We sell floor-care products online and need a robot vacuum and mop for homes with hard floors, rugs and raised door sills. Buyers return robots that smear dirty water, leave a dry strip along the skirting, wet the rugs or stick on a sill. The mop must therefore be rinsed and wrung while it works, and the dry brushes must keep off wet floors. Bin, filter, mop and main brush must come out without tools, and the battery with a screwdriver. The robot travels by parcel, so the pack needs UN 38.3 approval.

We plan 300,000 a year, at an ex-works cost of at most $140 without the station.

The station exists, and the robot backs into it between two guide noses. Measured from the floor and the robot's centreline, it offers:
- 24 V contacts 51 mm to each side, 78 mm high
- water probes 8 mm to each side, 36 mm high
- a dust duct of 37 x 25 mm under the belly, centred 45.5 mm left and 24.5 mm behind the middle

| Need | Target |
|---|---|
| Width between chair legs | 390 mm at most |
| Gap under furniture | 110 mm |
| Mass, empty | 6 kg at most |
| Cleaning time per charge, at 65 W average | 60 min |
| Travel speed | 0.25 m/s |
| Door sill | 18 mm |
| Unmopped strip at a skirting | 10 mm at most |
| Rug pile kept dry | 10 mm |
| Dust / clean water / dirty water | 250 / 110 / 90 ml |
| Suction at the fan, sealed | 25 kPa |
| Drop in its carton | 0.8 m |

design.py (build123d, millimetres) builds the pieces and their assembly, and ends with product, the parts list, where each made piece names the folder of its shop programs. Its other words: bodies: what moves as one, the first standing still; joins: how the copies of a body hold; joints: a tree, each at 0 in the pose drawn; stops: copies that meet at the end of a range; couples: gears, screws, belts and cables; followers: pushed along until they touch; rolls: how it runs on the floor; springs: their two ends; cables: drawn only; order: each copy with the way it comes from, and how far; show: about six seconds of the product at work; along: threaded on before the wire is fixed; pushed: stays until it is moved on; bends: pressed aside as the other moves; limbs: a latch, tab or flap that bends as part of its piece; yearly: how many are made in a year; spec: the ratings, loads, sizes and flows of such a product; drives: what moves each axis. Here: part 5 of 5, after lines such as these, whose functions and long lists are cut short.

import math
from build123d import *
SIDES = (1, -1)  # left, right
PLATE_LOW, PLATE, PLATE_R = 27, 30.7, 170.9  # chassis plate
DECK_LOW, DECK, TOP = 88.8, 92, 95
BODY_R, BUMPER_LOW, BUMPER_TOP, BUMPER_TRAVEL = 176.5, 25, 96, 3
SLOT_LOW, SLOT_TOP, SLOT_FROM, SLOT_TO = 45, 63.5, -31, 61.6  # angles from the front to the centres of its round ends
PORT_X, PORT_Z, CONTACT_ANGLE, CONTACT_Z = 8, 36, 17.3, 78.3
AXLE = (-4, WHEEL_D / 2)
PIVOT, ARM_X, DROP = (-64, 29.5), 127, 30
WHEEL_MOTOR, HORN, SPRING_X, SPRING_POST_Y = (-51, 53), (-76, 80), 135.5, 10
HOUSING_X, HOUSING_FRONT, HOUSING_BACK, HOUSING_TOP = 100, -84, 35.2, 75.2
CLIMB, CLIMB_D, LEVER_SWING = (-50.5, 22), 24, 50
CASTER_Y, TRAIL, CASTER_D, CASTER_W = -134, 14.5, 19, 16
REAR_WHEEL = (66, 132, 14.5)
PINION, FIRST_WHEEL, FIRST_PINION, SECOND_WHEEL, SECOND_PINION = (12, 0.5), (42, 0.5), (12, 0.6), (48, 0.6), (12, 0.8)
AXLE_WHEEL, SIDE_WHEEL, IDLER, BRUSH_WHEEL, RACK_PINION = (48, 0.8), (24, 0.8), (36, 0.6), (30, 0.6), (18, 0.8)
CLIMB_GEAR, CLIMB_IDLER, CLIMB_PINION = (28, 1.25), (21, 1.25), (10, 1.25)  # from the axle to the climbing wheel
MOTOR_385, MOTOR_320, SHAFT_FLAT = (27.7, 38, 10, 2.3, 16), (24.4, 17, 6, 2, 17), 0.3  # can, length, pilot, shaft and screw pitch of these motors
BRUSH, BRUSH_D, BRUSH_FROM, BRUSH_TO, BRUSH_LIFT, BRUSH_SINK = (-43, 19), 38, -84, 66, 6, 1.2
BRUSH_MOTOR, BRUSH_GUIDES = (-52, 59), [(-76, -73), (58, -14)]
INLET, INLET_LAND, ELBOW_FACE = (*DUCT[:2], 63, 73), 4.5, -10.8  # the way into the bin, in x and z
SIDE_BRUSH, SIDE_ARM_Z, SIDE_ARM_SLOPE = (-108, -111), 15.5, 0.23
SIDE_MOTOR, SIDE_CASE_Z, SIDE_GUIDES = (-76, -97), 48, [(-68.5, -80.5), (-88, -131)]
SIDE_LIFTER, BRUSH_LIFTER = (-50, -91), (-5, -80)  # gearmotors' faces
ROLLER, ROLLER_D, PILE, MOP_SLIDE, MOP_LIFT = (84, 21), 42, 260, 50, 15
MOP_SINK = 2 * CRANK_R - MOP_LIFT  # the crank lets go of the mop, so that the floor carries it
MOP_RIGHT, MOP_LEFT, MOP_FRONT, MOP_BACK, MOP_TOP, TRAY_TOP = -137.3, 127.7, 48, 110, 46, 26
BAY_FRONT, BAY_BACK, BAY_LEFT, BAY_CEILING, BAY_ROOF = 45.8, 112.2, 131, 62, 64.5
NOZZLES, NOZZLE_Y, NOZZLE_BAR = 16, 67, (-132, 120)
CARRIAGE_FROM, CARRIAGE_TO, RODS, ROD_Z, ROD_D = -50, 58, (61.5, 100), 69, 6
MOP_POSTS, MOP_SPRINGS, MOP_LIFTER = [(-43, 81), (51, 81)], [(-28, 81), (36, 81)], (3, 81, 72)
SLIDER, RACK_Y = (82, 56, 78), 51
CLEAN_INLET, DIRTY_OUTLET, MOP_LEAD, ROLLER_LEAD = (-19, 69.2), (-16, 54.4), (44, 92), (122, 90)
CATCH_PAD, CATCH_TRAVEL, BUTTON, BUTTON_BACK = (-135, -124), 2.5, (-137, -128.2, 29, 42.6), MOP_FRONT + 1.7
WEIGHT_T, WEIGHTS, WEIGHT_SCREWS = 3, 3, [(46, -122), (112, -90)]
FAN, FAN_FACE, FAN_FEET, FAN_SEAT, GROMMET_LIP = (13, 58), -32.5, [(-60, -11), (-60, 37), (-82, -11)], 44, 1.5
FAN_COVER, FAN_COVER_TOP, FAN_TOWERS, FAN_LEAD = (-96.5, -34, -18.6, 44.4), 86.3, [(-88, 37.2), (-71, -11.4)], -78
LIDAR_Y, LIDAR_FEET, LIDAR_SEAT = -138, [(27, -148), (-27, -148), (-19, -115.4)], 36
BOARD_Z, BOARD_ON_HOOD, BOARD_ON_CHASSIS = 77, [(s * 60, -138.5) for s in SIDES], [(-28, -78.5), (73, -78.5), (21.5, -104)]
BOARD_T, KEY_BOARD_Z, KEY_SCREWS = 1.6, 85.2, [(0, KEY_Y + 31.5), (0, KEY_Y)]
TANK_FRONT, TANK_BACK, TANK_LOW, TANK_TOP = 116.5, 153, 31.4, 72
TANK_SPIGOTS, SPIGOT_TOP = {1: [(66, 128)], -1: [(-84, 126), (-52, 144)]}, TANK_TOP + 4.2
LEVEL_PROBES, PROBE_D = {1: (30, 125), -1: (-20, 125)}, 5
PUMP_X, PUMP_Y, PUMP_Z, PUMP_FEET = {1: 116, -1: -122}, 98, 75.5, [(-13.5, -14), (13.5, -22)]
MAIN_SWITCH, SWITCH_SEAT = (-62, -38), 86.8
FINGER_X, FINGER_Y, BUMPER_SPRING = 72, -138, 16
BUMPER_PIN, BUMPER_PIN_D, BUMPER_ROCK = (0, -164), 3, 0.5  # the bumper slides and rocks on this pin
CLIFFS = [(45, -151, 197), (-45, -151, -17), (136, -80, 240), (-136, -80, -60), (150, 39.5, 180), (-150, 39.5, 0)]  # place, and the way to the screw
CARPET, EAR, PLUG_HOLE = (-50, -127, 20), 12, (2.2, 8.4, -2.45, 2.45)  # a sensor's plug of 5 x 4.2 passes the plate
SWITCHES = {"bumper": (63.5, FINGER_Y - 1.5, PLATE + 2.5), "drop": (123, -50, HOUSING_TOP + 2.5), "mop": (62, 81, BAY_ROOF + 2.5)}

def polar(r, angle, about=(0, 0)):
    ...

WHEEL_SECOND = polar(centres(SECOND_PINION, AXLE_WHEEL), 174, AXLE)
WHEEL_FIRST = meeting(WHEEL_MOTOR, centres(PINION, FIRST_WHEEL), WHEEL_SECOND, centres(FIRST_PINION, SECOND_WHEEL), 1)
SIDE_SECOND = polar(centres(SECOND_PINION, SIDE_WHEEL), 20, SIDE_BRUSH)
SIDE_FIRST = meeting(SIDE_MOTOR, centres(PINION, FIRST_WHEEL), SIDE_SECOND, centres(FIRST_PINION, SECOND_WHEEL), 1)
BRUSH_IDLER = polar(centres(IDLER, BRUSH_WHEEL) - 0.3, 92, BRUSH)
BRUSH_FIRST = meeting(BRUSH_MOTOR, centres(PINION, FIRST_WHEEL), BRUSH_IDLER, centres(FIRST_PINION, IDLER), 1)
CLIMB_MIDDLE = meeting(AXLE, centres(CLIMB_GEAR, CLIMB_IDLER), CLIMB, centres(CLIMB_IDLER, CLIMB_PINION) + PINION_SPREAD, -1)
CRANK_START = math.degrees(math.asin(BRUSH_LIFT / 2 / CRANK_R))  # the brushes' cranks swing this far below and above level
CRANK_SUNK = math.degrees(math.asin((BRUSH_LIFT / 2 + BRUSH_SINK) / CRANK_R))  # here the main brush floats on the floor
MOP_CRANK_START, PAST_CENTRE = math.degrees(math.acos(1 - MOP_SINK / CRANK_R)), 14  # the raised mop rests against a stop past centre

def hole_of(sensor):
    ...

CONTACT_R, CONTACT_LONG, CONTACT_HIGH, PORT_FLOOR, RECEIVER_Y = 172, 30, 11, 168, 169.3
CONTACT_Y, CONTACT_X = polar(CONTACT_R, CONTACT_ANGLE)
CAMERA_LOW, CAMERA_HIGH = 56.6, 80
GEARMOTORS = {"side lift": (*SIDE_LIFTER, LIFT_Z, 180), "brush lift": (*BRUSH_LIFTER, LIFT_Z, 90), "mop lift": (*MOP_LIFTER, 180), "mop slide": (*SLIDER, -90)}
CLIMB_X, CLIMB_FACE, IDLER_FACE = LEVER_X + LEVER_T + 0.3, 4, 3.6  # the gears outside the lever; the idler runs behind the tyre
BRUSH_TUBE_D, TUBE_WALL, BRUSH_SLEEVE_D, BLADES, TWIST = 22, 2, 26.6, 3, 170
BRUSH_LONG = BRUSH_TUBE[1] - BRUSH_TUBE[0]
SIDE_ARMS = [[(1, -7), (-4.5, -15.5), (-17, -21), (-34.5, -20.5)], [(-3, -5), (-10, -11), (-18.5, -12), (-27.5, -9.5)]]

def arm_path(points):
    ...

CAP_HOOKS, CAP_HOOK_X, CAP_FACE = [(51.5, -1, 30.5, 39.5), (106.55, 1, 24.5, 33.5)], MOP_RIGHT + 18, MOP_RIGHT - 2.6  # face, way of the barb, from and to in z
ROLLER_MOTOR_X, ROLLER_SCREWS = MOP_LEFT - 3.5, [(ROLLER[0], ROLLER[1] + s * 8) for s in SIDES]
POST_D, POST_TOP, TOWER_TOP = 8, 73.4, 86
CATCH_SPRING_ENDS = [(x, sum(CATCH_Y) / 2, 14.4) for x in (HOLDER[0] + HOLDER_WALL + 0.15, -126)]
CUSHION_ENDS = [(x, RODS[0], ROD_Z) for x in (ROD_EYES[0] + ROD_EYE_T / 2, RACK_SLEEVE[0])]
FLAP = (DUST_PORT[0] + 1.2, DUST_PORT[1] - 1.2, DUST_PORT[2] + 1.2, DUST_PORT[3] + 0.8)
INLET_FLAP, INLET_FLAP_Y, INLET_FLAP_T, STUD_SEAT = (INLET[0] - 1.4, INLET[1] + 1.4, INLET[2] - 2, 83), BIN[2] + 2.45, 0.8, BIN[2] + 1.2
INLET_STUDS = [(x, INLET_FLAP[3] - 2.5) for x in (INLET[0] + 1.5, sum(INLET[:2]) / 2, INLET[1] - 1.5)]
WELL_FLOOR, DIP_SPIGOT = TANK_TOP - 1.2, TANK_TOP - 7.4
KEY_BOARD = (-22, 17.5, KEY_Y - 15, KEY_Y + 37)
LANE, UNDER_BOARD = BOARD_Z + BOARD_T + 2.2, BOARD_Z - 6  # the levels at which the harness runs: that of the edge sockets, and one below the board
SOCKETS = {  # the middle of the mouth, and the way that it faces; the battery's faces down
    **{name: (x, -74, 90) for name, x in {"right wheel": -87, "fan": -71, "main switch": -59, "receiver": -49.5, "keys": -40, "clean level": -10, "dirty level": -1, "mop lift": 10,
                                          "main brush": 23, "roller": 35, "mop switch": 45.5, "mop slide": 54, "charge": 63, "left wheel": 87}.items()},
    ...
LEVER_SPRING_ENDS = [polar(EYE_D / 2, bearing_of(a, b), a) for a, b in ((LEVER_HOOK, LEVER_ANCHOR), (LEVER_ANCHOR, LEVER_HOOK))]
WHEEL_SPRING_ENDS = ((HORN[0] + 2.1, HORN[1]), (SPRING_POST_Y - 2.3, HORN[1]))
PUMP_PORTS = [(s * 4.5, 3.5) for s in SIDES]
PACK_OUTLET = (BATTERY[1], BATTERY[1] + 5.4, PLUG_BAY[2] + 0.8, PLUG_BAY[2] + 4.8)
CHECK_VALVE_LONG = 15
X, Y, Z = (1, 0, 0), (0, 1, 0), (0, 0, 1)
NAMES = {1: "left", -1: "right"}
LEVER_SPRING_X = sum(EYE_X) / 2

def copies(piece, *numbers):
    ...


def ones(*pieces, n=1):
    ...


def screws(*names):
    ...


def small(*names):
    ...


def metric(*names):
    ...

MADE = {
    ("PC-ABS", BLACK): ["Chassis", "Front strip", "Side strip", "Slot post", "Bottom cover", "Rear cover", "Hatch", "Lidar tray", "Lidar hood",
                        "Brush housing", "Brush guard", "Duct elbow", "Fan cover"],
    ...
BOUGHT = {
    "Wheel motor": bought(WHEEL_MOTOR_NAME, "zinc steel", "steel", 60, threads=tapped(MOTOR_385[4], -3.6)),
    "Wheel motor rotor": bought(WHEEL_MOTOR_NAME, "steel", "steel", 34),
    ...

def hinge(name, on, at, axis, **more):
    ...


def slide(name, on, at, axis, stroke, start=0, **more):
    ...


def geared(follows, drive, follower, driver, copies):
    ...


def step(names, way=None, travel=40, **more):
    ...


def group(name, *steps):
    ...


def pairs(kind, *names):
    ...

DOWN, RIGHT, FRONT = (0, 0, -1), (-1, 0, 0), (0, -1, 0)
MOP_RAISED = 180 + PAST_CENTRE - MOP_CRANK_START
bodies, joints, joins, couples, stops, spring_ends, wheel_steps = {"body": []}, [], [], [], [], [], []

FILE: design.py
for n, side in enumerate(SIDES, 1):
    name, Name, out, inward = NAMES[side], NAMES[side].capitalize(), (side, 0, 0), (-side, 0, 0)
    arm, cover, lever, housing = ones(f"{Name} wheel arm", f"{Name} arm cover", f"{Name} climbing lever", f"{Name} wheel housing")
    pins, at = copies("Gear pin", 2 * n - 1, 2 * n), lambda p, x=ARM_X + 7: (side * x, *p)
    bodies |= {
        f"{name} arm": [arm, cover, f"Wheel motor-{n}", *copies("Bush", n, n + 2), *pins, *small(f"{name} arm"), *metric(f"{name} arm"), f"Lever spring-{n}"],
        f"{name} wheel": ones("Wheel hub", "Tyre", "Axle", "Axle gear", "Climbing gear", n=n),
        f"{name} second gear": [f"Second gear-{n}"], f"{name} first gear": [f"First gear-{n}"], f"{name} rotor": ones("Wheel motor rotor", "Pinion", n=n),
        f"{name} lever": [lever, *ones("Climbing pin", "Climbing idler pin", n=n)], f"{name} climbing idler": [f"Climbing idler-{n}"],
        f"{name} climbing wheel": ones("Climbing hub", "Climbing tyre", n=n)}
    joints += [
        hinge(f"{name} arm", "body", at(PIVOT), RIGHT, range=[0, DROP], lifted=True, holds_by="load"),
        hinge(f"{name} wheel", f"{name} arm", at(AXLE), X), hinge(f"{name} second gear", f"{name} arm", at(WHEEL_SECOND), X),
        hinge(f"{name} first gear", f"{name} arm", at(WHEEL_FIRST), X), hinge(f"{name} rotor", f"{name} arm", at(WHEEL_MOTOR), X),
        hinge(f"{name} lever", f"{name} arm", at(AXLE, LEVER_SPRING_X), X, range=[0, LEVER_SWING], lifted=True),
        hinge(f"{name} climbing idler", f"{name} lever", at(CLIMB_MIDDLE, CLIMB_X + 2), X), hinge(f"{name} climbing wheel", f"{name} lever", at(CLIMB, CLIMB_X + 3), X)]
    couples += [
        geared(f"{name} second gear", f"{name} wheel", SECOND_PINION, AXLE_WHEEL, ones("Second gear", "Axle gear", n=n)),
        geared(f"{name} first gear", f"{name} second gear", FIRST_PINION, SECOND_WHEEL, ones("First gear", "Second gear", n=n)),
        geared(f"{name} rotor", f"{name} first gear", PINION, FIRST_WHEEL, ones("Pinion", "First gear", n=n)),
        geared(f"{name} climbing wheel", f"{name} climbing idler", CLIMB_PINION, CLIMB_IDLER, ones("Climbing hub", "Climbing idler", n=n))]
    stops += [{"joint": f"{name} arm", "at": a, "between": [arm, housing]} for a in (0, DROP)]
    stops += [{"joint": f"{name} lever", "at": a, "between": [lever, cover]} for a in (0, LEVER_SWING)]
    spring_ends += [
        {"copy": f"Wheel spring-{n}", "from": [f"{name} arm", at(WHEEL_SPRING_ENDS[0], SPRING_X)], "to": ["body", at(WHEEL_SPRING_ENDS[1], SPRING_X)]},
        {"copy": f"Lever spring-{n}", "from": [f"{name} lever", at(LEVER_SPRING_ENDS[0], LEVER_SPRING_X)], "to": [f"{name} arm", at(LEVER_SPRING_ENDS[1], LEVER_SPRING_X)]},
        {"copy": f"Bumper spring-{n}", "from": ["bumper", (side * FINGER_X, FINGER_Y, PLATE + 3.1)], "to": ["body", (side * FINGER_X, FINGER_Y + BUMPER_SPRING, PLATE + 3.1)]},
        {"copy": f"Mop spring-{n}", "from": ["mop lift", (*MOP_SPRINGS[n - 1], MOP_TOP)], "to": ["mop cushion", (*MOP_SPRINGS[n - 1], TOWER_TOP - 2)]}]
    joins += pairs("press", (f"Bush-{n}", arm), (f"Bush-{n + 2}", cover), *[(pin, half) for pin in pins for half in (arm, cover)], *[(pin, lever) for pin in ones("Climbing pin", "Climbing idler pin", n=n)],
                   *[ones(a, b, n=n) for a, b in (("Pinion", "Wheel motor rotor"), ("Axle gear", "Axle"), ("Wheel hub", "Axle"), ("Climbing gear", "Axle"))])
    joins += pairs("overmould", ones("Tyre", "Wheel hub", n=n), ones("Climbing tyre", "Climbing hub", n=n))
    wheel_steps += [
        group(f"{name} axle", step(f"Axle-{n}"), step(f"Axle gear-{n}", out)),
        group(f"{name} cover", step(cover), step(f"Bush-{n + 2}", inward, 15)),
        group(f"{name} tyre", step(f"Wheel hub-{n}"), step(f"Tyre-{n}", inward)),
        group(f"{name} climber", step(f"Climbing hub-{n}"), step(f"Climbing tyre-{n}", out, 10)),
        group(f"{name} module", step(arm), step([f"Bush-{n}", *pins], out, 25), step(ones("Wheel motor", "Wheel motor rotor", n=n), inward), step(metric(f"{name} arm"), out, 20),
              step(f"Pinion-{n}", out, 20), step(f"First gear-{n}", out, 20), step(f"@{name} axle", out, 45), step(f"Second gear-{n}", out, 20), step(f"@{name} cover", out, 20),
              step(small(f"{name} arm"), out, 20), step(f"@{name} tyre", inward), step(lever, out, 20), step(f"Lever spring-{n}", out, 15), step(f"Climbing gear-{n}", out, 15),
              step(f"Climbing idler-{n}", out, 15), step(f"Climbing idler pin-{n}", out, 20), step(f"@{name} climber", out, 15), step(f"Climbing pin-{n}", out, 20))]

bodies |= {
    "bumper": ones("Bumper", "Front strip", "Side strip") + copies("Slot post", 1, 2),
    "caster": ones("Caster fork", "Caster pin", "Wheel pin"), "caster wheel": ["Caster wheel-1"], "rear wheel": ["Caster wheel-2"],
    "lidar": ["Lidar head-1"], "fan": ["Fan impeller-1"],
    "lid": ["Lid-1", *copies("Magnet", 1, 2, 3, 4)], "bin": ones("Dust bin", "Bin lid", "Bin seal", "Dust flap", "Inlet flap", "Filter", "Filter seal"),
    "brush lift": ones("Brush housing", "Brush guard", "Brush gearcase", "Brush gearcase lid", "Brush motor", "Bearing cap")
    + copies("Gear pin", 5, 6) + copies("Bearing outer ring", 1, 2) + copies("Brush guide pin", 1, 2) + small("brush case", "brush lid") + metric("brush"),
    "main brush": ones("Brush gear", "Brush tube", "Brush sleeve", "Brush drive plug", "Brush idle plug") + copies("Bristle strip", 1, 2, 3) + copies("Bearing inner ring", 1, 2),
    "brush idler": ["Idler-1"], "brush first gear": ["First gear-3"], "brush rotor": ["Brush motor rotor-1", "Pinion-3"],
    "side lift": ones("Side gearcase", "Side gearcase lid", "Side motor") + copies("Gear pin", 7, 8) + small("side lid") + metric("side"),
    "side brush": ones("Side gear", "Side brush sleeve", "Side brush") + copies("Tuft", 1, 2) + ["Small long screw-1"],
    "side second gear": ["Second gear-3"], "side first gear": ["First gear-4"], "side rotor": ["Side motor rotor-1", "Side pinion-1"],
    **{f"{name} crank": ones("Gearmotor shaft", "Crank", n=n) for n, name in enumerate(("side lift", "brush lift", "mop lift"), 1)},
    "slide pinion": ["Gearmotor shaft-4", "Rack pinion-1"],
    "mop slide": ["Rack-1", "Cushion spring-1"],
    "mop cushion": ["Carriage-1", "Gearmotor-3", "Motor clamp-3", *small("mop lift"), *copies("Mop spring", 1, 2)],
    "mop lift": ones("Mop housing", "Lift yoke", "End cap", "Cap button", "Felt pad", "Dirt tray", "Catch holder", "Catch spring", "Scraper", "Nozzle bar", "Strainer", "Check valve", "Roller motor")
    + ["Bearing inner ring-3"] + small("yoke", "scraper") + metric("roller"),
    "tray catch": ["Release catch-1"],
    "roller": ones("Roller tube", "Roller pile", "Roller plug", "Roller drive hub", "Drive coupling", "Set screw", "Roller motor shaft") + ["Bearing outer ring-3"],
}
joints += [
    {"name": "bumper", "type": "turn-slide", "on": "body", "moves": "bumper", "at": [*BUMPER_PIN, PLATE_LOW + 1], "axis": list(Y), "about": list(Z),
     "range": {"slide": [0, BUMPER_TRAVEL], "turn": [-BUMPER_ROCK, BUMPER_ROCK]}, "after": {"bumper.slide": (FINGER_X + 4) * math.sin(math.radians(BUMPER_ROCK))}},
    hinge("caster", "body", (0, CASTER_Y, PLATE), Z), hinge("caster wheel", "caster", (0, CASTER_Y + TRAIL, CASTER_D / 2), X), hinge("rear wheel", "body", REAR_WHEEL, X),
    hinge("lidar", "body", (0, LIDAR_Y, SLOT_LOW), Z), hinge("fan", "body", (FAN_FACE - 22, *FAN), X),
    # Four pairs of magnets keep the lid on, and its gaskets keep the bin in its well
    slide("lid", "body", (0, 0, DECK), Z, 90, loose=True), slide("bin", "body", (30, 16, PLATE), Z, 68, comes_out=True, after={"lid": 90}, holds_by="hand"),
    hinge("brush lift crank", "body", GEARMOTORS["brush lift"][:3], Y, range=[CRANK_START - CRANK_SUNK, 2 * CRANK_START]),
    slide("brush lift", "body", (*BRUSH_GUIDES[0], PLATE), Z, BRUSH_LIFT, start=-BRUSH_SINK),
    hinge("main brush", "brush lift", (0, *BRUSH), X), hinge("brush idler", "brush lift", (BRUSH_TO + 7, *BRUSH_IDLER), X),
    hinge("brush first gear", "brush lift", (BRUSH_TO + 7, *BRUSH_FIRST), X), hinge("brush rotor", "brush lift", (BRUSH_TO, *BRUSH_MOTOR), X),
    hinge("side lift crank", "body", GEARMOTORS["side lift"][:3], RIGHT, range=[0, 2 * CRANK_START]), slide("side lift", "body", (*SIDE_GUIDES[0], SIDE_CASE_Z), Z, BRUSH_LIFT),
    hinge("side brush", "side lift", (*SIDE_BRUSH, SIDE_CASE_Z), Z), hinge("side second gear", "side lift", (*SIDE_SECOND, SIDE_CASE_Z + 7), Z),
    hinge("side first gear", "side lift", (*SIDE_FIRST, SIDE_CASE_Z + 7), Z), hinge("side rotor", "side lift", (*SIDE_MOTOR, SIDE_CASE_Z), Z),
    slide("mop slide", "body", (0, RODS[0], ROD_Z), RIGHT, MOP_SLIDE), hinge("slide pinion", "body", SLIDER, Y),
    slide("mop cushion", "mop slide", (0, RODS[0], ROD_Z), X, MOP_SLIDE, after={"mop slide": MOP_SLIDE}),
    hinge("mop lift crank", "mop cushion", MOP_LIFTER, X, range=[-MOP_CRANK_START, MOP_RAISED]), slide("mop lift", "mop cushion", (*MOP_POSTS[0], BAY_CEILING), Z, MOP_LIFT, start=-MOP_SINK),
    hinge("roller", "mop lift", (0, *ROLLER), X), slide("tray catch", "mop lift", CATCH_SPRING_ENDS[1], RIGHT, CATCH_TRAVEL),
]
spring_ends += [{"copy": "Cushion spring-1", "from": ["mop cushion", CUSHION_ENDS[0]], "to": ["mop slide", CUSHION_ENDS[1]]},
                {"copy": "Catch spring-1", "from": ["mop lift", CATCH_SPRING_ENDS[0]], "to": ["tray catch", CATCH_SPRING_ENDS[1]]}]
couples += [
    geared("brush idler", "main brush", IDLER, BRUSH_WHEEL, ["Idler-1", "Brush gear-1"]),
    geared("brush first gear", "brush idler", FIRST_PINION, IDLER, ["First gear-3", "Idler-1"]),
    geared("brush rotor", "brush first gear", PINION, FIRST_WHEEL, ["Pinion-3", "First gear-3"]),
    geared("side second gear", "side brush", SECOND_PINION, SIDE_WHEEL, ["Second gear-3", "Side gear-1"]),
    geared("side first gear", "side second gear", FIRST_PINION, SECOND_WHEEL, ["First gear-4", "Second gear-3"]),
    geared("side rotor", "side first gear", PINION, FIRST_WHEEL, ["Side pinion-1", "First gear-4"]),
    {"follows": "slide pinion", "drive": "mop slide", "ratio": 360 / (math.pi * RACK_PINION[0] * RACK_PINION[1]), "between": ["Rack pinion-1", "Rack-1"]},
]
stops += [{"joint": "bumper.slide", "at": a, "between": ["Front strip-1", "Chassis-1"]} for a in (0, BUMPER_TRAVEL)]
stops += [{"joint": "mop slide", "at": a, "between": [piece, "Chassis-1"]} for a, piece in ((0, "Carriage-1"), (MOP_SLIDE, "Rack-1"))]
stops += [{"joint": "mop cushion", "at": a, "between": ["Carriage-1", piece]} for a, piece in ((0, "Rack-1"), (MOP_SLIDE, "Chassis-1"))]
stops += [{"joint": "tray catch", "at": a, "between": ["Release catch-1", "Catch holder-1"]} for a in (0, CATCH_TRAVEL)]
stops += [{"joint": "mop lift crank", "at": MOP_RAISED, "between": ["Crank-3", "Carriage-1"]}]

joins += pairs("press", ("Caster socket-1", "Chassis-1"), ("Caster pin-1", "Caster fork-1"), ("Wheel pin-1", "Caster fork-1"), ("Wheel pin-2", "Rear cover-1"),
               ("Pinion-3", "Brush motor rotor-1"), ("Side pinion-1", "Side motor rotor-1"), ("Rack pinion-1", "Gearmotor shaft-4"),
               ("Bearing outer ring-1", "Brush gearcase-1"), ("Bearing inner ring-1", "Brush gear-1"), ("Bearing outer ring-2", "Bearing cap-1"),
               ("Bearing inner ring-2", "Brush idle plug-1"), ("Bearing outer ring-3", "Roller plug-1"),
               *[(f"Gear pin-{n}", f"{case}{half}-1") for case, numbers in (("Brush gearcase", (5, 6)), ("Side gearcase", (7, 8))) for n in numbers for half in ("", " lid")],
               *[(pin, "Brush housing-1") for pin in copies("Brush guide pin", 1, 2)], *[(pin, "Chassis-1") for pin in copies("Side guide pin", 1, 2)],
               *[ones("Crank", "Gearmotor shaft", n=n) for n in (1, 2, 3)], *[(valve, "Rear panel-1") for valve in copies("Port valve", 1, 2)],
               ("Port valve-1", "Dirty tank-1"), ("Port valve-2", "Clean tank-1"),
               ("Check valve-1", "Mop housing-1"), ("Strainer-1", "Mop housing-1"), ("Duct bellows-1", "Duct elbow-1"))
joins += pairs("glue", ("Camera window-1", "Camera bezel-1"), ("Camera bezel-1", "Camera-1"), ("Rear window-1", "Rear panel-1"), ("Docking receiver-1", "Rear panel-1"),
               ("Duct gasket-1", "Duct elbow-1"), ("Fan gasket-1", "Fan-1"), ("Bin seal-1", "Bin lid-1"), ("Filter seal-1", "Filter-1"), ("Battery pad-1", "Battery-1"),
               ("Felt pad-1", "End cap-1"), ("Cap button-1", "End cap-1"), ("Level probe-1", "Dirty tank lid-1"), ("Level probe-2", "Clean tank lid-1"),
               *[(f"{a}-1", "Brush tube-1") for a in ("Brush drive plug", "Brush idle plug")], *[(f"{a}-1", "Roller tube-1") for a in ("Roller pile", "Roller plug", "Roller drive hub")],
               *[(a, "Brush sleeve-1") for a in copies("Bristle strip", 1, 2, 3)], *[(a, "Side brush-1") for a in copies("Tuft", 1, 2)], *[(a, "Key trim-1") for a in copies("Light bar", 1, 2, 3)],
               *[(a, "Rear panel-1") for a in copies("Charging plate", 1, 2)], *[(a, "Bumper-1") for a in copies("Slot post", 1, 2)],
               *[(a, "Lid-1") for a in copies("Magnet", 1, 2, 3, 4)], *[(a, "Upper shell-1") for a in copies("Magnet", 5, 6, 7, 8)])
# These welds are ultrasonic; their energy directors are left out
joins += pairs("weld", ("Front strip-1", "Bumper-1"), ("Side strip-1", "Bumper-1"), ("Nozzle bar-1", "Mop housing-1"), ("Catch holder-1", "Mop housing-1"),
               ("Dirty tank lid-1", "Dirty tank-1"), ("Clean tank lid-1", "Clean tank-1"))
joins += pairs("overmould", ones("Brush sleeve", "Brush tube"))
joins += pairs("solder", ("Computer module-1", "Main board-1"))
joins += pairs("snap", ("Brush guard-1", "Brush housing-1"), ("End cap-1", "Mop housing-1"), ("Dust flap-1", "Dust bin-1"), ("Main switch-1", "Upper shell-1"),
               ("Inlet flap-1", "Dust bin-1"), ("Bin lid-1", "Dust bin-1"), ("Rear top panel-1", "Upper shell-1"), *[(a, "Fan-1") for a in copies("Fan grommet", 1, 2, 3)])


def lifter(n, part, way):
    return group(f"gearmotor {n}", step(ones("Gearmotor", "Gearmotor shaft", n=n)), step(part, way, 15))


def bearing(n):
    return ones("Bearing inner ring", "Bearing outer ring", n=n)


order = [
    step("Chassis-1"),
    *wheel_steps, step(["@left module", "@right module"], Z, 90), step("Pivot pin-1", X, 60), step("Pivot pin-2", RIGHT, 60),
    step(ones("Left wheel housing", "Right wheel housing"), Z, 70), step(screws("housing"), Z, 60), step(copies("Wheel spring", 1, 2), Z, 20),
    step(copies("Cliff sensor", 1, 2, 3, 4, 5, 6) + ["Carpet sensor-1"], DOWN), step(small("floor sensors"), DOWN),
    group("caster", step("Caster fork-1"), step("Caster wheel-1", DOWN), step("Wheel pin-1", X)), step("Caster socket-1", DOWN), step("@caster", DOWN), step("Caster pin-1", Z),
    *[step(f"Counterweight-{k + 1}", DOWN) for k in range(WEIGHTS)], step(copies("Weight screw", 1, 2), DOWN),
    group("bumper", step("Bumper-1"), step(ones("Front strip", "Side strip"), DOWN, 20), step(copies("Slot post", 1, 2), Y, 20)), step("@bumper", DOWN, 110),
    step(copies("Bumper spring", 1, 2), Z, 70), step(copies("Optical switch", 1, 2, 3, 4, 5), Z, 70), step(small("switches"), Z, 70),
    # Main brush
    group("brush cap", step("Bearing cap-1"), step(bearing(2), X, 15)),
    group("brush roll", step("Brush tube-1"), step("Brush sleeve-1", X, 140), step(copies("Bristle strip", 1, 2, 3), X, 135, lead=BRUSH_LONG * 360 / TWIST, at=[0, *BRUSH]),
          step("Brush drive plug-1", X, 20), step("Brush idle plug-1", RIGHT, 20), step("@brush cap", RIGHT, 20)),
    group("brush drive", step("Brush gearcase-1"), step(bearing(1), X, 25), step(copies("Gear pin", 5, 6), X, 25), step(ones("Brush motor", "Brush motor rotor"), RIGHT), step(metric("brush"), X, 20),
          step("Pinion-3", X, 20), step("First gear-3", X, 20), step("Idler-1", X, 20), step("Brush gear-1", X), step("Brush gearcase lid-1", X, 20), step(small("brush lid"), X, 20)),
    group("brush unit", step("Brush housing-1"), step(copies("Brush guide pin", 1, 2), Z), step("@brush roll", DOWN, 50), step("@brush drive", X, 60), step(small("brush case"), X, 30)),
    step("@brush unit", DOWN, 90),
    group("elbow", step("Duct elbow-1"), step("Duct bellows-1", DOWN, 10), step("Duct gasket-1", Y, 10)), step("@elbow", Z, 50), step(small("elbow"), Z),
    lifter(2, "Crank-2", Y), step("@gearmotor 2", path=[[0, -6, 0], [0, 0, 40]]), lifter(1, "Crank-1", RIGHT), step("@gearmotor 1", Z),
    step(copies("Motor clamp", 1, 2), Z), step(small("side lift", "brush lift"), Z),
    # Side brush
    group("side drive", step("Side gearcase-1"), step(copies("Gear pin", 7, 8), Z, 25), step(ones("Side motor", "Side motor rotor"), DOWN, 30), step(metric("side"), Z, 20), step("Side pinion-1", Z, 20),
          step("First gear-4", Z, 20), step("Side gear-1", Z, 50), step("Second gear-3", Z, 20), step("Side gearcase lid-1", Z, 20), step(small("side lid"), Z, 20)),
    step("@side drive", Z, 85), step(copies("Side guide pin", 1, 2), Z, 70),
    # Mop
    group("roller plug", step("Roller plug-1"), step(bearing(3), RIGHT, 15)),
    group("roller", step("Roller tube-1"), step("Roller pile-1", X, 270), step("Roller drive hub-1", X, 85), step("@roller plug", RIGHT, 20)),
    group("roller drive", step(ones("Roller motor", "Roller motor shaft")), step("Drive coupling-1", RIGHT, 20), step("Set screw-1", DOWN, 15)),
    group("end cap", step("End cap-1"), step("Felt pad-1", RIGHT, 10), step("Cap button-1", FRONT, 10)),
    group("sprung catch", step("Release catch-1"), step("Catch spring-1", RIGHT, 15)), group("catch", step("Catch holder-1"), step("@sprung catch", Z, 25)),
    group("mop", step("Mop housing-1"), step("Nozzle bar-1", DOWN, 50), step("@roller drive", DOWN, 45), step(metric("roller"), X, 15), step("Scraper-1", DOWN), step(small("scraper"), DOWN),
          step("Strainer-1", DOWN, 20), step("Dirt tray-1", path=[[-2.4, 0, 0], [0, 0, -30]]), step("@catch", DOWN, 30), step("@roller", RIGHT, 280), step("@end cap", RIGHT, 30),
          step(["Check valve-1", *copies("Mop spring", 1, 2)], Z)),
    lifter(3, "Crank-3", RIGHT),
    group("carriage", step("Carriage-1"), step("Rack-1", Z, 20), step("Cushion spring-1", Z, 20), step(copies("Guide rod", 1, 2), RIGHT, 180), step("@gearmotor 3", Z), step("Motor clamp-3", Z), step(small("mop lift"), Z)),
    step("@carriage", Z), step("@mop", DOWN, 90), step("Lift yoke-1", Z, 50), step(small("yoke"), Z, 50),
    lifter(4, "Rack pinion-1", FRONT), step("@gearmotor 4", Z), step("Motor clamp-4", Z), step(small("mop slide"), Z),
    # Air, water and the rear panel
    group("fan", step(ones("Fan", "Fan impeller")), step("Fan gasket-1", X, 10), step(copies("Fan grommet", 1, 2, 3), DOWN, 10)), step("@fan", Z, 70), step(copies("Long screw", 4, 5, 6), Z, 60),
    step("Fan cover-1", Z, 70), step(screws("fan cover"), Z),
    group("rear panel", step("Rear panel-1"), step(copies("Charging plate", 1, 2) + copies("Port valve", 1, 2), Y, 20), step("Rear window-1", Y, 20), step("Docking receiver-1", FRONT, 20)),
    *[group(f"{name} tank", step(f"{name} tank-1"), step(f"{name} tank lid-1", Z, 10), step(f"Level probe-{n}", Z, 45)) for n, name in enumerate(("Dirty", "Clean"), 1)],
    step(["@Dirty tank", "@Clean tank"], Z, 60), step(screws("tank"), Z),
    step("@rear panel", Y), step(screws("panel"), Z, 70), step(ones("Water pump", "Air pump", "Edge sensor", "Loudspeaker"), Z, 70), step(small("pumps", "flanks"), Z),
    # Lidar, camera and main board
    step(ones("Lidar base", "Lidar head"), Z, 70), step(screws("lidar"), Z, 70), step("Lidar tray-1", Z, 60), step("Lidar hood-1", Z), step(copies("Long screw", 1, 2, 3), Z),
    group("camera", step("Camera bezel-1"), step("Camera window-1", FRONT, 10), step("Camera-1", Y, 20)), step("@camera", Z, 50), step(small("camera"), Z),
    group("board", step("Main board-1"), step("Computer module-1", Z, 10)), step("@board", Z), step(screws("board"), Z),
    # Covers
    group("key", step("Key trim-1"), step(copies("Light bar", 1, 2, 3), Z, 10)),
    group("top", step("Upper shell-1"), step(copies("Magnet", 5, 6, 7, 8) + ["Main switch-1"], Z, 30), step("@key", Z, 15), step("Key board-1", DOWN, 70), step(small("key"), DOWN, 70)),
    step("@top", Z, 90), step(screws("shell"), Z, 30), step("Rear top panel-1", Z, 15),
    group("battery", step("Battery-1"), step("Battery pad-1", Z, 10)), step("@battery", DOWN, 70),
    group("rear cover", step("Rear cover-1"), step("Caster wheel-2", DOWN, 30), step("Wheel pin-2", X, 100)),
    step("Bottom cover-1", DOWN), step("@rear cover", DOWN), step("Hatch-1", DOWN, 15), step(screws("cover") + small("nose", "hatch"), DOWN), step("Brush guard-1", DOWN, 30),
    group("side brush", step("Side brush-1"), *[step(f"Tuft-{n}", [round(v, 3) for v in arm_path(points) % 1], 15) for n, points in enumerate(SIDE_ARMS, 1)]), step("Side brush sleeve-1", DOWN, 50), step("@side brush", DOWN, 30), step("Small long screw-1", DOWN, 30),
    group("filter", step("Filter-1"), step("Filter seal-1", RIGHT, 10)), group("bin lid", step("Bin lid-1"), step("Bin seal-1", DOWN, 15)),
    group("bin", step("Dust bin-1"), step("Dust flap-1", DOWN, 10), step("Inlet flap-1", Y, 10), step("@filter", Z, 60), step("@bin lid", Z, 15)), step("@bin", Z, 70),
    group("lid", step("Lid-1"), step(copies("Magnet", 1, 2, 3, 4), DOWN, 10)), step("@lid", Z, 15),
]


# ---------------------------------------------------------------- Cables and hoses

def laid(d, finish, *corners):
    """A cable by its corners, each rounded to 3.3 diameters. A name among them says which body holds the corners after it."""
    body, points = "body", []
    for corner in corners:
        if isinstance(corner, str):
            body = corner
        else:
            points.append((body, Vector(corner)))
    ways = [(b - a).normalized() for (_, a), (_, b) in zip(points, points[1:])]
    through = [(*points[0], ways[0])]
    for (body, point), before, after in zip(points[1:], ways, ways[1:]):
        reach = 3.3 * d * math.tan(math.radians(before.get_angle(after)) / 2)
        through += [(body, point - before * reach, before), (body, point + after * reach, after)]
    through.append((*points[-1], ways[-1]))
    return {"d": d, "finish": finish, "through": [[body, [round(v, 2) for v in point], [round(v, 3) for v in way]] for body, point, way in through]}


def plugged(socket, d, finish, *corners):
    """A lead from a device, by its corners, to a socket of the main board. It arrives square to the socket."""
    x, y, way = SOCKETS[socket]
    last = corners[-1]
    if way == -90:
        return laid(d, finish, *corners, "body", (x, y - 6, UNDER_BOARD), (x, y - 6, LANE), (x, y, LANE))
    corner = (x, last[1], LANE) if way == 90 else (last[0], y, LANE)
    return laid(d, finish, *corners, "body", corner, (x, y, LANE))


def cores(lead):
    """A lead as its two cores side by side, out and back."""
    shift = lead["d"] / 4 / math.sqrt(2)
    return [{"d": lead["d"] / 2, "finish": finish, "through": [[body, [round(v + s * shift, 2) for v in point], way] for body, point, way in lead["through"]]}
            for s, finish in zip(SIDES, (RED, lead["finish"]))]


def sided(side, *corners):
    return [corner if isinstance(corner, str) else (side * corner[0], *corner[1:]) for corner in corners]


SIGNAL, POWER = "#d8d8d8 plastic", "#202020 plastic"  # leads with a red core beside this one
RED, MINUS, FLAT, HOSE = "#c0281e plastic", "#101010 plastic", "#c8902c plastic", "#dfe6ea plastic"  # single wires, flat cables, hoses
THIN, HOSE_D, HOSE_TOP, SWING = 1.4, 3.2, 87, MOP_SLIDE / 2
WHEEL_LEAD = (ARM_X - MOTOR_385[1] + 1.2, *polar(MOTOR_385[0] / 2 - 0.4, 65, WHEEL_MOTOR))
ON_ROOF, PORT_Y, PORT_LEVEL = MOP_TOP + 0.35, PUMP_Y + 4, PUMP_Z + PUMP_PORTS[0][1]

# Supply rails
#   VBAT  14.4 V, 12 A at most: battery (its own cut-off for volts, amps and heat), 15 A fuse, main switch. Branch fuses: roller 2 A, each pump 0.75 A.
#         The charging plates bring 24 V, 1.6 A to an LT3652HV: 2 A, then 16.7 V, fused both sides; the pack's thermistor, a timer and the controller each stop it.
#   +5V   3 A, step-down converter: computer module, camera, lidar, edge sensor, carpet sensor, amplifier.
#   +3V3  0.8 A, linear regulator: controller, inertial unit, cliff sensors, optical switches, level probes, encoders, key board.
# Load                            Driver or input                       Cable to the socket (its rating)
#   wheel motors, 1.5 A limit     DRV8870 each, timer for the encoder   left wheel, right wheel (PH, 2 A)
#   main brush, 3 A limit         DRV8870                               main brush (Micro-Fit, 5 A)
#   side brush, 0.6 A limit       DRV8870                               side brush (GH, 1 A)
#   four gear motors, 0.4 A limit DRV8870 each                          side lift, brush lift, mop lift, mop slide (GH, 1 A)
#   two pumps, 0.3 A              MOSFET and diode each                 water pump, air pump (GH, 1 A)
#   fan, 7 A; roller, 1.5 A       their own drivers, PWM and tacho      fan (Micro-Fit, 2 x 5 A), roller (flat cable, 4 x 0.5 A)
#   lidar, edge sensor, camera    serial ports and USB                  lidar, edge sensor, camera
#   cliff sensors; carpet sensor  analogue inputs; input                front, side and rear cliff; carpet
#   optical switches              inputs; a dropped wheel stops all     bumper, drop, mop switch
#   level probes                  inputs; they stop the pumps           clean level, dirty level
#   keys, receiver, loudspeaker   input, input, class D amplifier       keys, receiver, loudspeaker
# The carpet sensor (5 V) and the keys (3.3 V) have SH plugs, so that neither fits a GH socket of the other supply.
# The main switch is the stop: it takes VBAT from every drive.
# The shunt of each DRV8870 goes to an analogue input: so the controller stops a jammed brush or wheel, and finds the raised end of each lift, from which it times the way down.
# Leads of three to six cores are drawn as two, flat cables as one, and their clips are left out
leads = [
    # The battery's leads hang in a loop beside it, long enough to unplug it once it is out of its pocket
    *[laid(2, finish, (x + s * 1.05, y, 50), (x + s * 1.05, y, 22), (SOCKETS["battery"][0] + s * 1.05, SOCKETS["battery"][1], 22), (SOCKETS["battery"][0] + s * 1.05, SOCKETS["battery"][1], BOARD_Z - 8.5))
      for s, finish in zip(SIDES, (RED, MINUS)) for x, y in [(sum(PACK_OUTLET[:2]) / 2, sum(PACK_OUTLET[2:]) / 2)]],
    laid(4, POWER, (FAN_LEAD, FAN[0] - 20, FAN[1]), (FAN_LEAD, -28, FAN[1]), (SOCKETS["fan"][0], -62, LANE + 1.5), (*SOCKETS["fan"][:2], LANE + 1.5)),
    # The upper shell's leads are over 140 long, to be plugged while it stands on edge; their loops sink over the brush housing
    *[laid(1.6, RED, (MAIN_SWITCH[0] + s * 3.5, MAIN_SWITCH[1] - 2.4, 72), (MAIN_SWITCH[0] + s * 3.5, -49, 72), (MAIN_SWITCH[0] + s * 3.5, -49, 55 + s), (MAIN_SWITCH[0] + s * 3.5, -26, 55 + s),
           (-26 + s, -26, 55 + s), (-26 + s, -52, 55 + s), (SOCKETS["main switch"][0] + s, -64, LANE), (SOCKETS["main switch"][0] + s, -74, LANE)) for s in SIDES],
    plugged("keys", THIN, SIGNAL, (KEY_BOARD[0], -69, KEY_BOARD_Z - 2.2), (-31, -69, KEY_BOARD_Z - 2.2), (-31, -54, 66), (-12, -54, 66), (-12, -30, 66), (-46, -30, 66), (-44, -56, 72)),
    laid(0.4, FLAT, (SOCKETS["camera"][0], -151.5, CAMERA_HIGH - 1), (SOCKETS["camera"][0], -151.5, LANE), (*SOCKETS["camera"][:2], LANE)),
    # Forward under the board, and up before its front edge
    plugged("side lift", THIN, POWER, (SIDE_LIFTER[0] + 25, SIDE_LIFTER[1], 66), (-20, SIDE_LIFTER[1], 66), (-20, -110, UNDER_BOARD)),
    plugged("brush lift", THIN, POWER, (BRUSH_LIFTER[0], BRUSH_LIFTER[1] - 25, 66), (BRUSH_LIFTER[0], -107.5, 66), (-7, -115, UNDER_BOARD)),
    plugged("lidar", THIN, SIGNAL, (2, LIDAR_Y + 19.5, 38), (2, -112.4, 38), (2, -112.4, UNDER_BOARD)),
    plugged("side brush", THIN, POWER, "side lift", (*polar(12.2, -53.6, SIDE_MOTOR), 35), "body", (-62, -116, 35), (-62, -116, UNDER_BOARD)),
    plugged("carpet", THIN, SIGNAL, (*CARPET[:2], PLATE_LOW), (*CARPET[:2], UNDER_BOARD)),
    *[plugged(f"{NAMES[s]} front cliff", THIN, SIGNAL, (*hole_of(c), PLATE_LOW), (*hole_of(c), 39), (x, -114, 39), (x, -114, UNDER_BOARD)) for s, c, x in zip(SIDES, CLIFFS, (41, -43))],
    *[plugged(f"{NAMES[s]} bumper", THIN, SIGNAL, (s * (SWITCHES["bumper"][0] - 2.5), -139, 35.5), (x, -139, 35.5), (x, -114, 35.5), (x, -114, UNDER_BOARD)) for s, x in zip(SIDES, (53, -38))],
    # Along both flanks
    *[laid(1.9, POWER, *sided(s, f"{NAMES[s]} arm", WHEEL_LEAD, "body", (SOCKETS["left wheel"][0], -38, LANE), (*SOCKETS["left wheel"][:2], LANE))) for s in SIDES],
    *[plugged(f"{NAMES[s]} side cliff", THIN, SIGNAL, (*hole_of(c), PLATE_LOW), (*hole_of(c), LANE), (s * 119, -104, LANE), (s * 107, -114, LANE)) for s, c in zip(SIDES, CLIFFS[2:])],
    *[plugged(f"{NAMES[s]} rear cliff", THIN, SIGNAL, (*hole_of(c), PLATE_LOW), (*hole_of(c), LANE), (s * 111, c[1], LANE)) for s, c in zip(SIDES, CLIFFS[4:])],
    *[plugged(f"{NAMES[s]} drop", THIN, SIGNAL, *sided(s, (SWITCHES["drop"][0] - 2.5, -50, LANE), (115, -50, LANE))) for s in SIDES],
    plugged("loudspeaker", THIN, POWER, (163, 16, HOUSING_TOP + 2), (163, 16, 82.5), (113, 16, 82.5)),
    plugged("edge sensor", THIN, SIGNAL, (-161, -31, HOUSING_TOP + 2), (-161, -31, 82.5), (-158, 16, 82.5), (-113, 16, 82.5)),
    plugged("water pump", THIN, POWER, (PUMP_X[1] - 3, PUMP_Y - 40, LANE), (PUMP_X[1] - 3, 52, LANE), (109, 44, LANE)),
    plugged("air pump", THIN, POWER, (PUMP_X[-1] + 3, PUMP_Y - 40, LANE), (PUMP_X[-1] + 3, 53, LANE), (-109, 44, LANE)),
    laid(2, POWER, "brush lift", (BRUSH_TO - MOTOR_385[1], -44, BRUSH_MOTOR[1] + 6), (13, -44, BRUSH_MOTOR[1] + 6),
         "body", (SOCKETS["main brush"][0], -52, LANE), (*SOCKETS["main brush"][:2], LANE)),
    # From the rear panel
    *[plugged("charge", 1.8, finish, (s * CONTACT_X, CONTACT_Y, CONTACT_Z), (s * CONTACT_X, y, CONTACT_Z), (x, y - 2, CONTACT_Z), (lane, 121, CONTACT_Z), (lane, 0, CONTACT_Z),
              (lane, lane + 84, LANE + 2.6), (45, lane + 84, LANE + 2.6))
      for s, finish, x, y, lane in ((1, RED, -58, 153, -106.2), (-1, MINUS, -64, 156, -108.2))],
    plugged("receiver", THIN, SIGNAL, (0, RECEIVER_Y - 6, CONTACT_Z), (0, 157, CONTACT_Z), (-52, 151, LANE), (-100.6, 119, LANE), (-100.6, -58, LANE)),
    # From the tanks
    plugged("dirty level", THIN, SIGNAL, (LEVEL_PROBES[1][0] + 4, LEVEL_PROBES[1][1], 75.5), (42, LEVEL_PROBES[1][1], 75.5), (50, 118.5, 75.5), (104.4, 118.5, 75.5), (104.4, 70, 75.5), (104.4, 45, LANE), (104.4, -28, LANE)),
    plugged("clean level", THIN, SIGNAL, (LEVEL_PROBES[-1][0] - 4, LEVEL_PROBES[-1][1], 75.5), (-32, LEVEL_PROBES[-1][1], 75.5), (-40, 116, 75.5), (-98.9, 116, 75.5), (-98.9, 104, LANE), (-98.9, -22, LANE)),
    # From the mop; its leads and hoses swing over the tanks as it slides
    plugged("mop slide", THIN, POWER, (SLIDER[0], SLIDER[1] + 25, 77.5), (SLIDER[0], 87, 77.5), (102.7, 87, 77.5), (102.7, -25, LANE)),
    plugged("mop switch", THIN, SIGNAL, (*SWITCHES["mop"][:2], SWITCHES["mop"][2] + 5), (*SWITCHES["mop"][:2], 82.5), (80, 90, 82.5), (101, 90, 82.5), (101, -22, LANE)),
    plugged("mop lift", THIN, POWER, "mop cushion", (20, MOP_LIFTER[1] + 6, MOP_LIFTER[2]), (20, 93, MOP_LIFTER[2]), (32, 93, 75), (32, 103, 78),
            "body", (32 - SWING, 128, 83), (32 - SWING, 139, 83), (72, 137, 83), (97.6, 118, LANE), (97.6, -16, LANE)),
    plugged("roller", 0.6, FLAT, "mop lift", (ROLLER_MOTOR_X - 0.6, ROLLER_LEAD[1], 31.4), (ROLLER_MOTOR_X - 0.6, ROLLER_LEAD[1], ON_ROOF), (*MOP_LEAD, ON_ROOF), (*MOP_LEAD, 73), (MOP_LEAD[0], 104, 73),
            "body", (MOP_LEAD[0] - SWING, 128, LANE), (MOP_LEAD[0] - SWING, 135, LANE), (72, 134, 79), (99.3, 118, 79), (99.3, -19, LANE)),
    # Hoses: the air pump presses the clean tank's water through the check valve to the nozzles; the water pump draws from the strainer in the tray and fills the dirty tank
    *[laid(HOSE_D, HOSE, (PUMP_X[s] - s * PUMP_PORTS[0][0], PORT_Y, PORT_LEVEL), (PUMP_X[s] - s * PUMP_PORTS[0][0], PORT_Y + 8.5, PORT_LEVEL), (PUMP_X[s] - s * 21, 118, HOSE_TOP),
           (*TANK_SPIGOTS[s][0], HOSE_TOP), (*TANK_SPIGOTS[s][0], SPIGOT_TOP)) for s in SIDES],
    laid(HOSE_D, HOSE, (*TANK_SPIGOTS[-1][1], DIP_SPIGOT), (*TANK_SPIGOTS[-1][1], TANK_LOW + 3)),
    laid(HOSE_D, HOSE, "mop lift", (*CLEAN_INLET, MOP_TOP + 1 + CHECK_VALVE_LONG), (*CLEAN_INLET, 71), "mop cushion", (CLEAN_INLET[0], 103, 78),
         "body", (-28, 126, 79), (-28, 144, HOSE_TOP), (*TANK_SPIGOTS[-1][1], HOSE_TOP), (*TANK_SPIGOTS[-1][1], SPIGOT_TOP)),
    laid(HOSE_D, HOSE, "mop lift", (*DIRTY_OUTLET, MOP_TOP + 5), (*DIRTY_OUTLET, 76), "mop cushion", (24, DIRTY_OUTLET[1], 80), (24, 103, 80),
         "body", (24 - SWING, 128, 84), (24 - SWING, 146, 84), (56, 146, 84), (PUMP_X[1] + PUMP_PORTS[0][0], 113, PORT_LEVEL), (PUMP_X[1] + PUMP_PORTS[0][0], PORT_Y, PORT_LEVEL)),
]
cables = [core for lead in leads for core in (cores(lead) if lead["finish"] in (POWER, SIGNAL) else [lead])]

product = {
    "name": "Robot vacuum with roller mop",
    "yearly": 300000,
    "pieces": {**{name: {"folder": name.lower().replace(" ", "_"), "material": material, "finish": finish} for (material, finish), names in MADE.items() for name in names}, **BOUGHT},
    "bodies": bodies,
    "joins": joins,
    "joints": joints,
    "stops": stops,
    "couples": couples,
    "followers": [{"joint": "brush lift", "between": ["Brush housing-1", "Crank-2"], "toward": -1}, {"joint": "side lift", "between": ["Side gearcase lid-1", "Crank-1"], "toward": -1},
                  {"joint": "mop lift", "between": ["Lift yoke-1", "Crank-3"], "toward": -1},
                  # Each idler is a planet on its lever: the climbing gear's teeth turn it, 28:21, both when the axle runs and when the lever swings
                  *[{"joint": f"{NAMES[s]} climbing idler", "between": ones("Climbing idler", "Climbing gear", n=n), "pushed": True} for n, s in enumerate(SIDES, 1)]],
    "bends": [["Duct bellows-1", "Brush housing-1"], ["Duct gasket-1", "Dust bin-1"]],
    "limbs": [{"name": "dust flap", "of": "Dust flap-1", "box": [[FLAP[0] - 1, FLAP[2] - 1, PLATE - 2], [FLAP[1] + 1, FLAP[3] - 5, PLATE + 0.5]], "at": [45, FLAP[3] - 5, PLATE - 0.7], "axis": X, "range": [0, 45]},
              {"name": "inlet flap", "of": "Inlet flap-1", "box": [[INLET[0] - 2, INLET_FLAP_Y - 1, INLET[2] - 3], [INLET[1] + 2, INLET_FLAP_Y + 2, INLET[3] + 3]],
               "at": [INLET_STUDS[1][0], INLET_FLAP_Y + INLET_FLAP_T / 2, INLET[3] + 3], "axis": X, "range": [0, 70]},
              {"name": "cap hook", "of": "End cap-1", "box": [[MOP_RIGHT + 2, MOP_FRONT + 1, CAP_HOOKS[0][2] - 0.5], [CAP_HOOK_X + 5, MOP_FRONT + 6, CAP_HOOKS[0][3] + 0.5]],
               "at": [MOP_RIGHT + 2, CAP_HOOKS[0][0] + 0.8, 35], "axis": Z, "range": [0, 3], "with": ["Cap button-1"]}],
    "springs": spring_ends,
    "rolls": {"along": FRONT, "wheels": [["left wheel", "Tyre-1"], ["right wheel", "Tyre-2"], ["caster wheel", "Caster wheel-1"]]},
    "drives": [
        *[{"joint": f"{NAMES[s]} wheel", "by": ones("Wheel motor", "Wheel motor rotor", n=n), "rated": 0.28, "peak": 1.2, "speed": 480} for n, s in enumerate(SIDES, 1)],
        {"joint": "main brush", "by": ones("Brush motor", "Brush motor rotor"), "rated": 0.1, "peak": 0.23, "speed": 7200},
        {"joint": "side brush", "by": ones("Side motor", "Side motor rotor"), "rated": 0.03, "peak": 0.12, "speed": 1200},
        {"joint": "roller", "by": ones("Roller motor", "Roller motor shaft"), "rated": 0.3, "peak": 0.8, "speed": 1200},
        *[{"joint": f"{name} crank", "by": ones("Gearmotor", "Gearmotor shaft", n=n), "rated": 0.15, "peak": 0.25, "speed": 360} for n, name in enumerate(("side lift", "brush lift", "mop lift"), 1)],
        {"joint": "mop slide", "by": ones("Gearmotor", "Gearmotor shaft", n=4), "rated": 19, "peak": 31, "speed": 45},
        {"joint": "lidar", "by": ones("Lidar base", "Lidar head"), "rated": 0.002, "peak": 0.005, "speed": 2160},
        {"joint": "fan", "by": ones("Fan", "Fan impeller"), "rated": 0.012, "peak": 0.02, "speed": 360000},
    ],
    "cables": cables,
    "order": order,
    "show": [
        {"move": {"roll": 200, "main brush": 1080, "side brush": 720, "roller": -360, "lidar": 720, "fan": 1440}, "seconds": 2, "steady": True},
        {"move": {"roll": 380, "main brush": 2160, "side brush": 1440, "roller": -720, "lidar": 1440, "fan": 2880, "mop slide": MOP_SLIDE}, "seconds": 1.8, "steady": True},
        {"move": {"roll": 420, "roller": -900, "lidar": 1800, "mop slide": 0, "bumper.slide": BUMPER_TRAVEL}, "seconds": 1},
        {"move": {"roll": 380, "lidar": 2160, "bumper.slide": 0, "mop lift crank": MOP_RAISED, "brush lift crank": 2 * CRANK_START, "side lift crank": 2 * CRANK_START}, "seconds": 1},
        {"move": {"roll": 300, "lidar": 2520, "mop lift crank": 0, "brush lift crank": 0, "side lift crank": 0}, "seconds": 1},
    ],
    "spec": {"size": [353, 351, 96], "grams": 5300, "volts": 14.4, "watts": 65,
             "flows": [{"of": "water", "in": [*CLEAN_INLET, MOP_TOP + 4], "out": [NOZZLE_BAR[0] + 6, NOZZLE_Y, 38.4], "bore": 0.5},
                       {"of": "air", "in": [21, -26, 38], "out": [30, 16, 60], "open": {"inlet flap": 70}, "bore": 8}]},
}
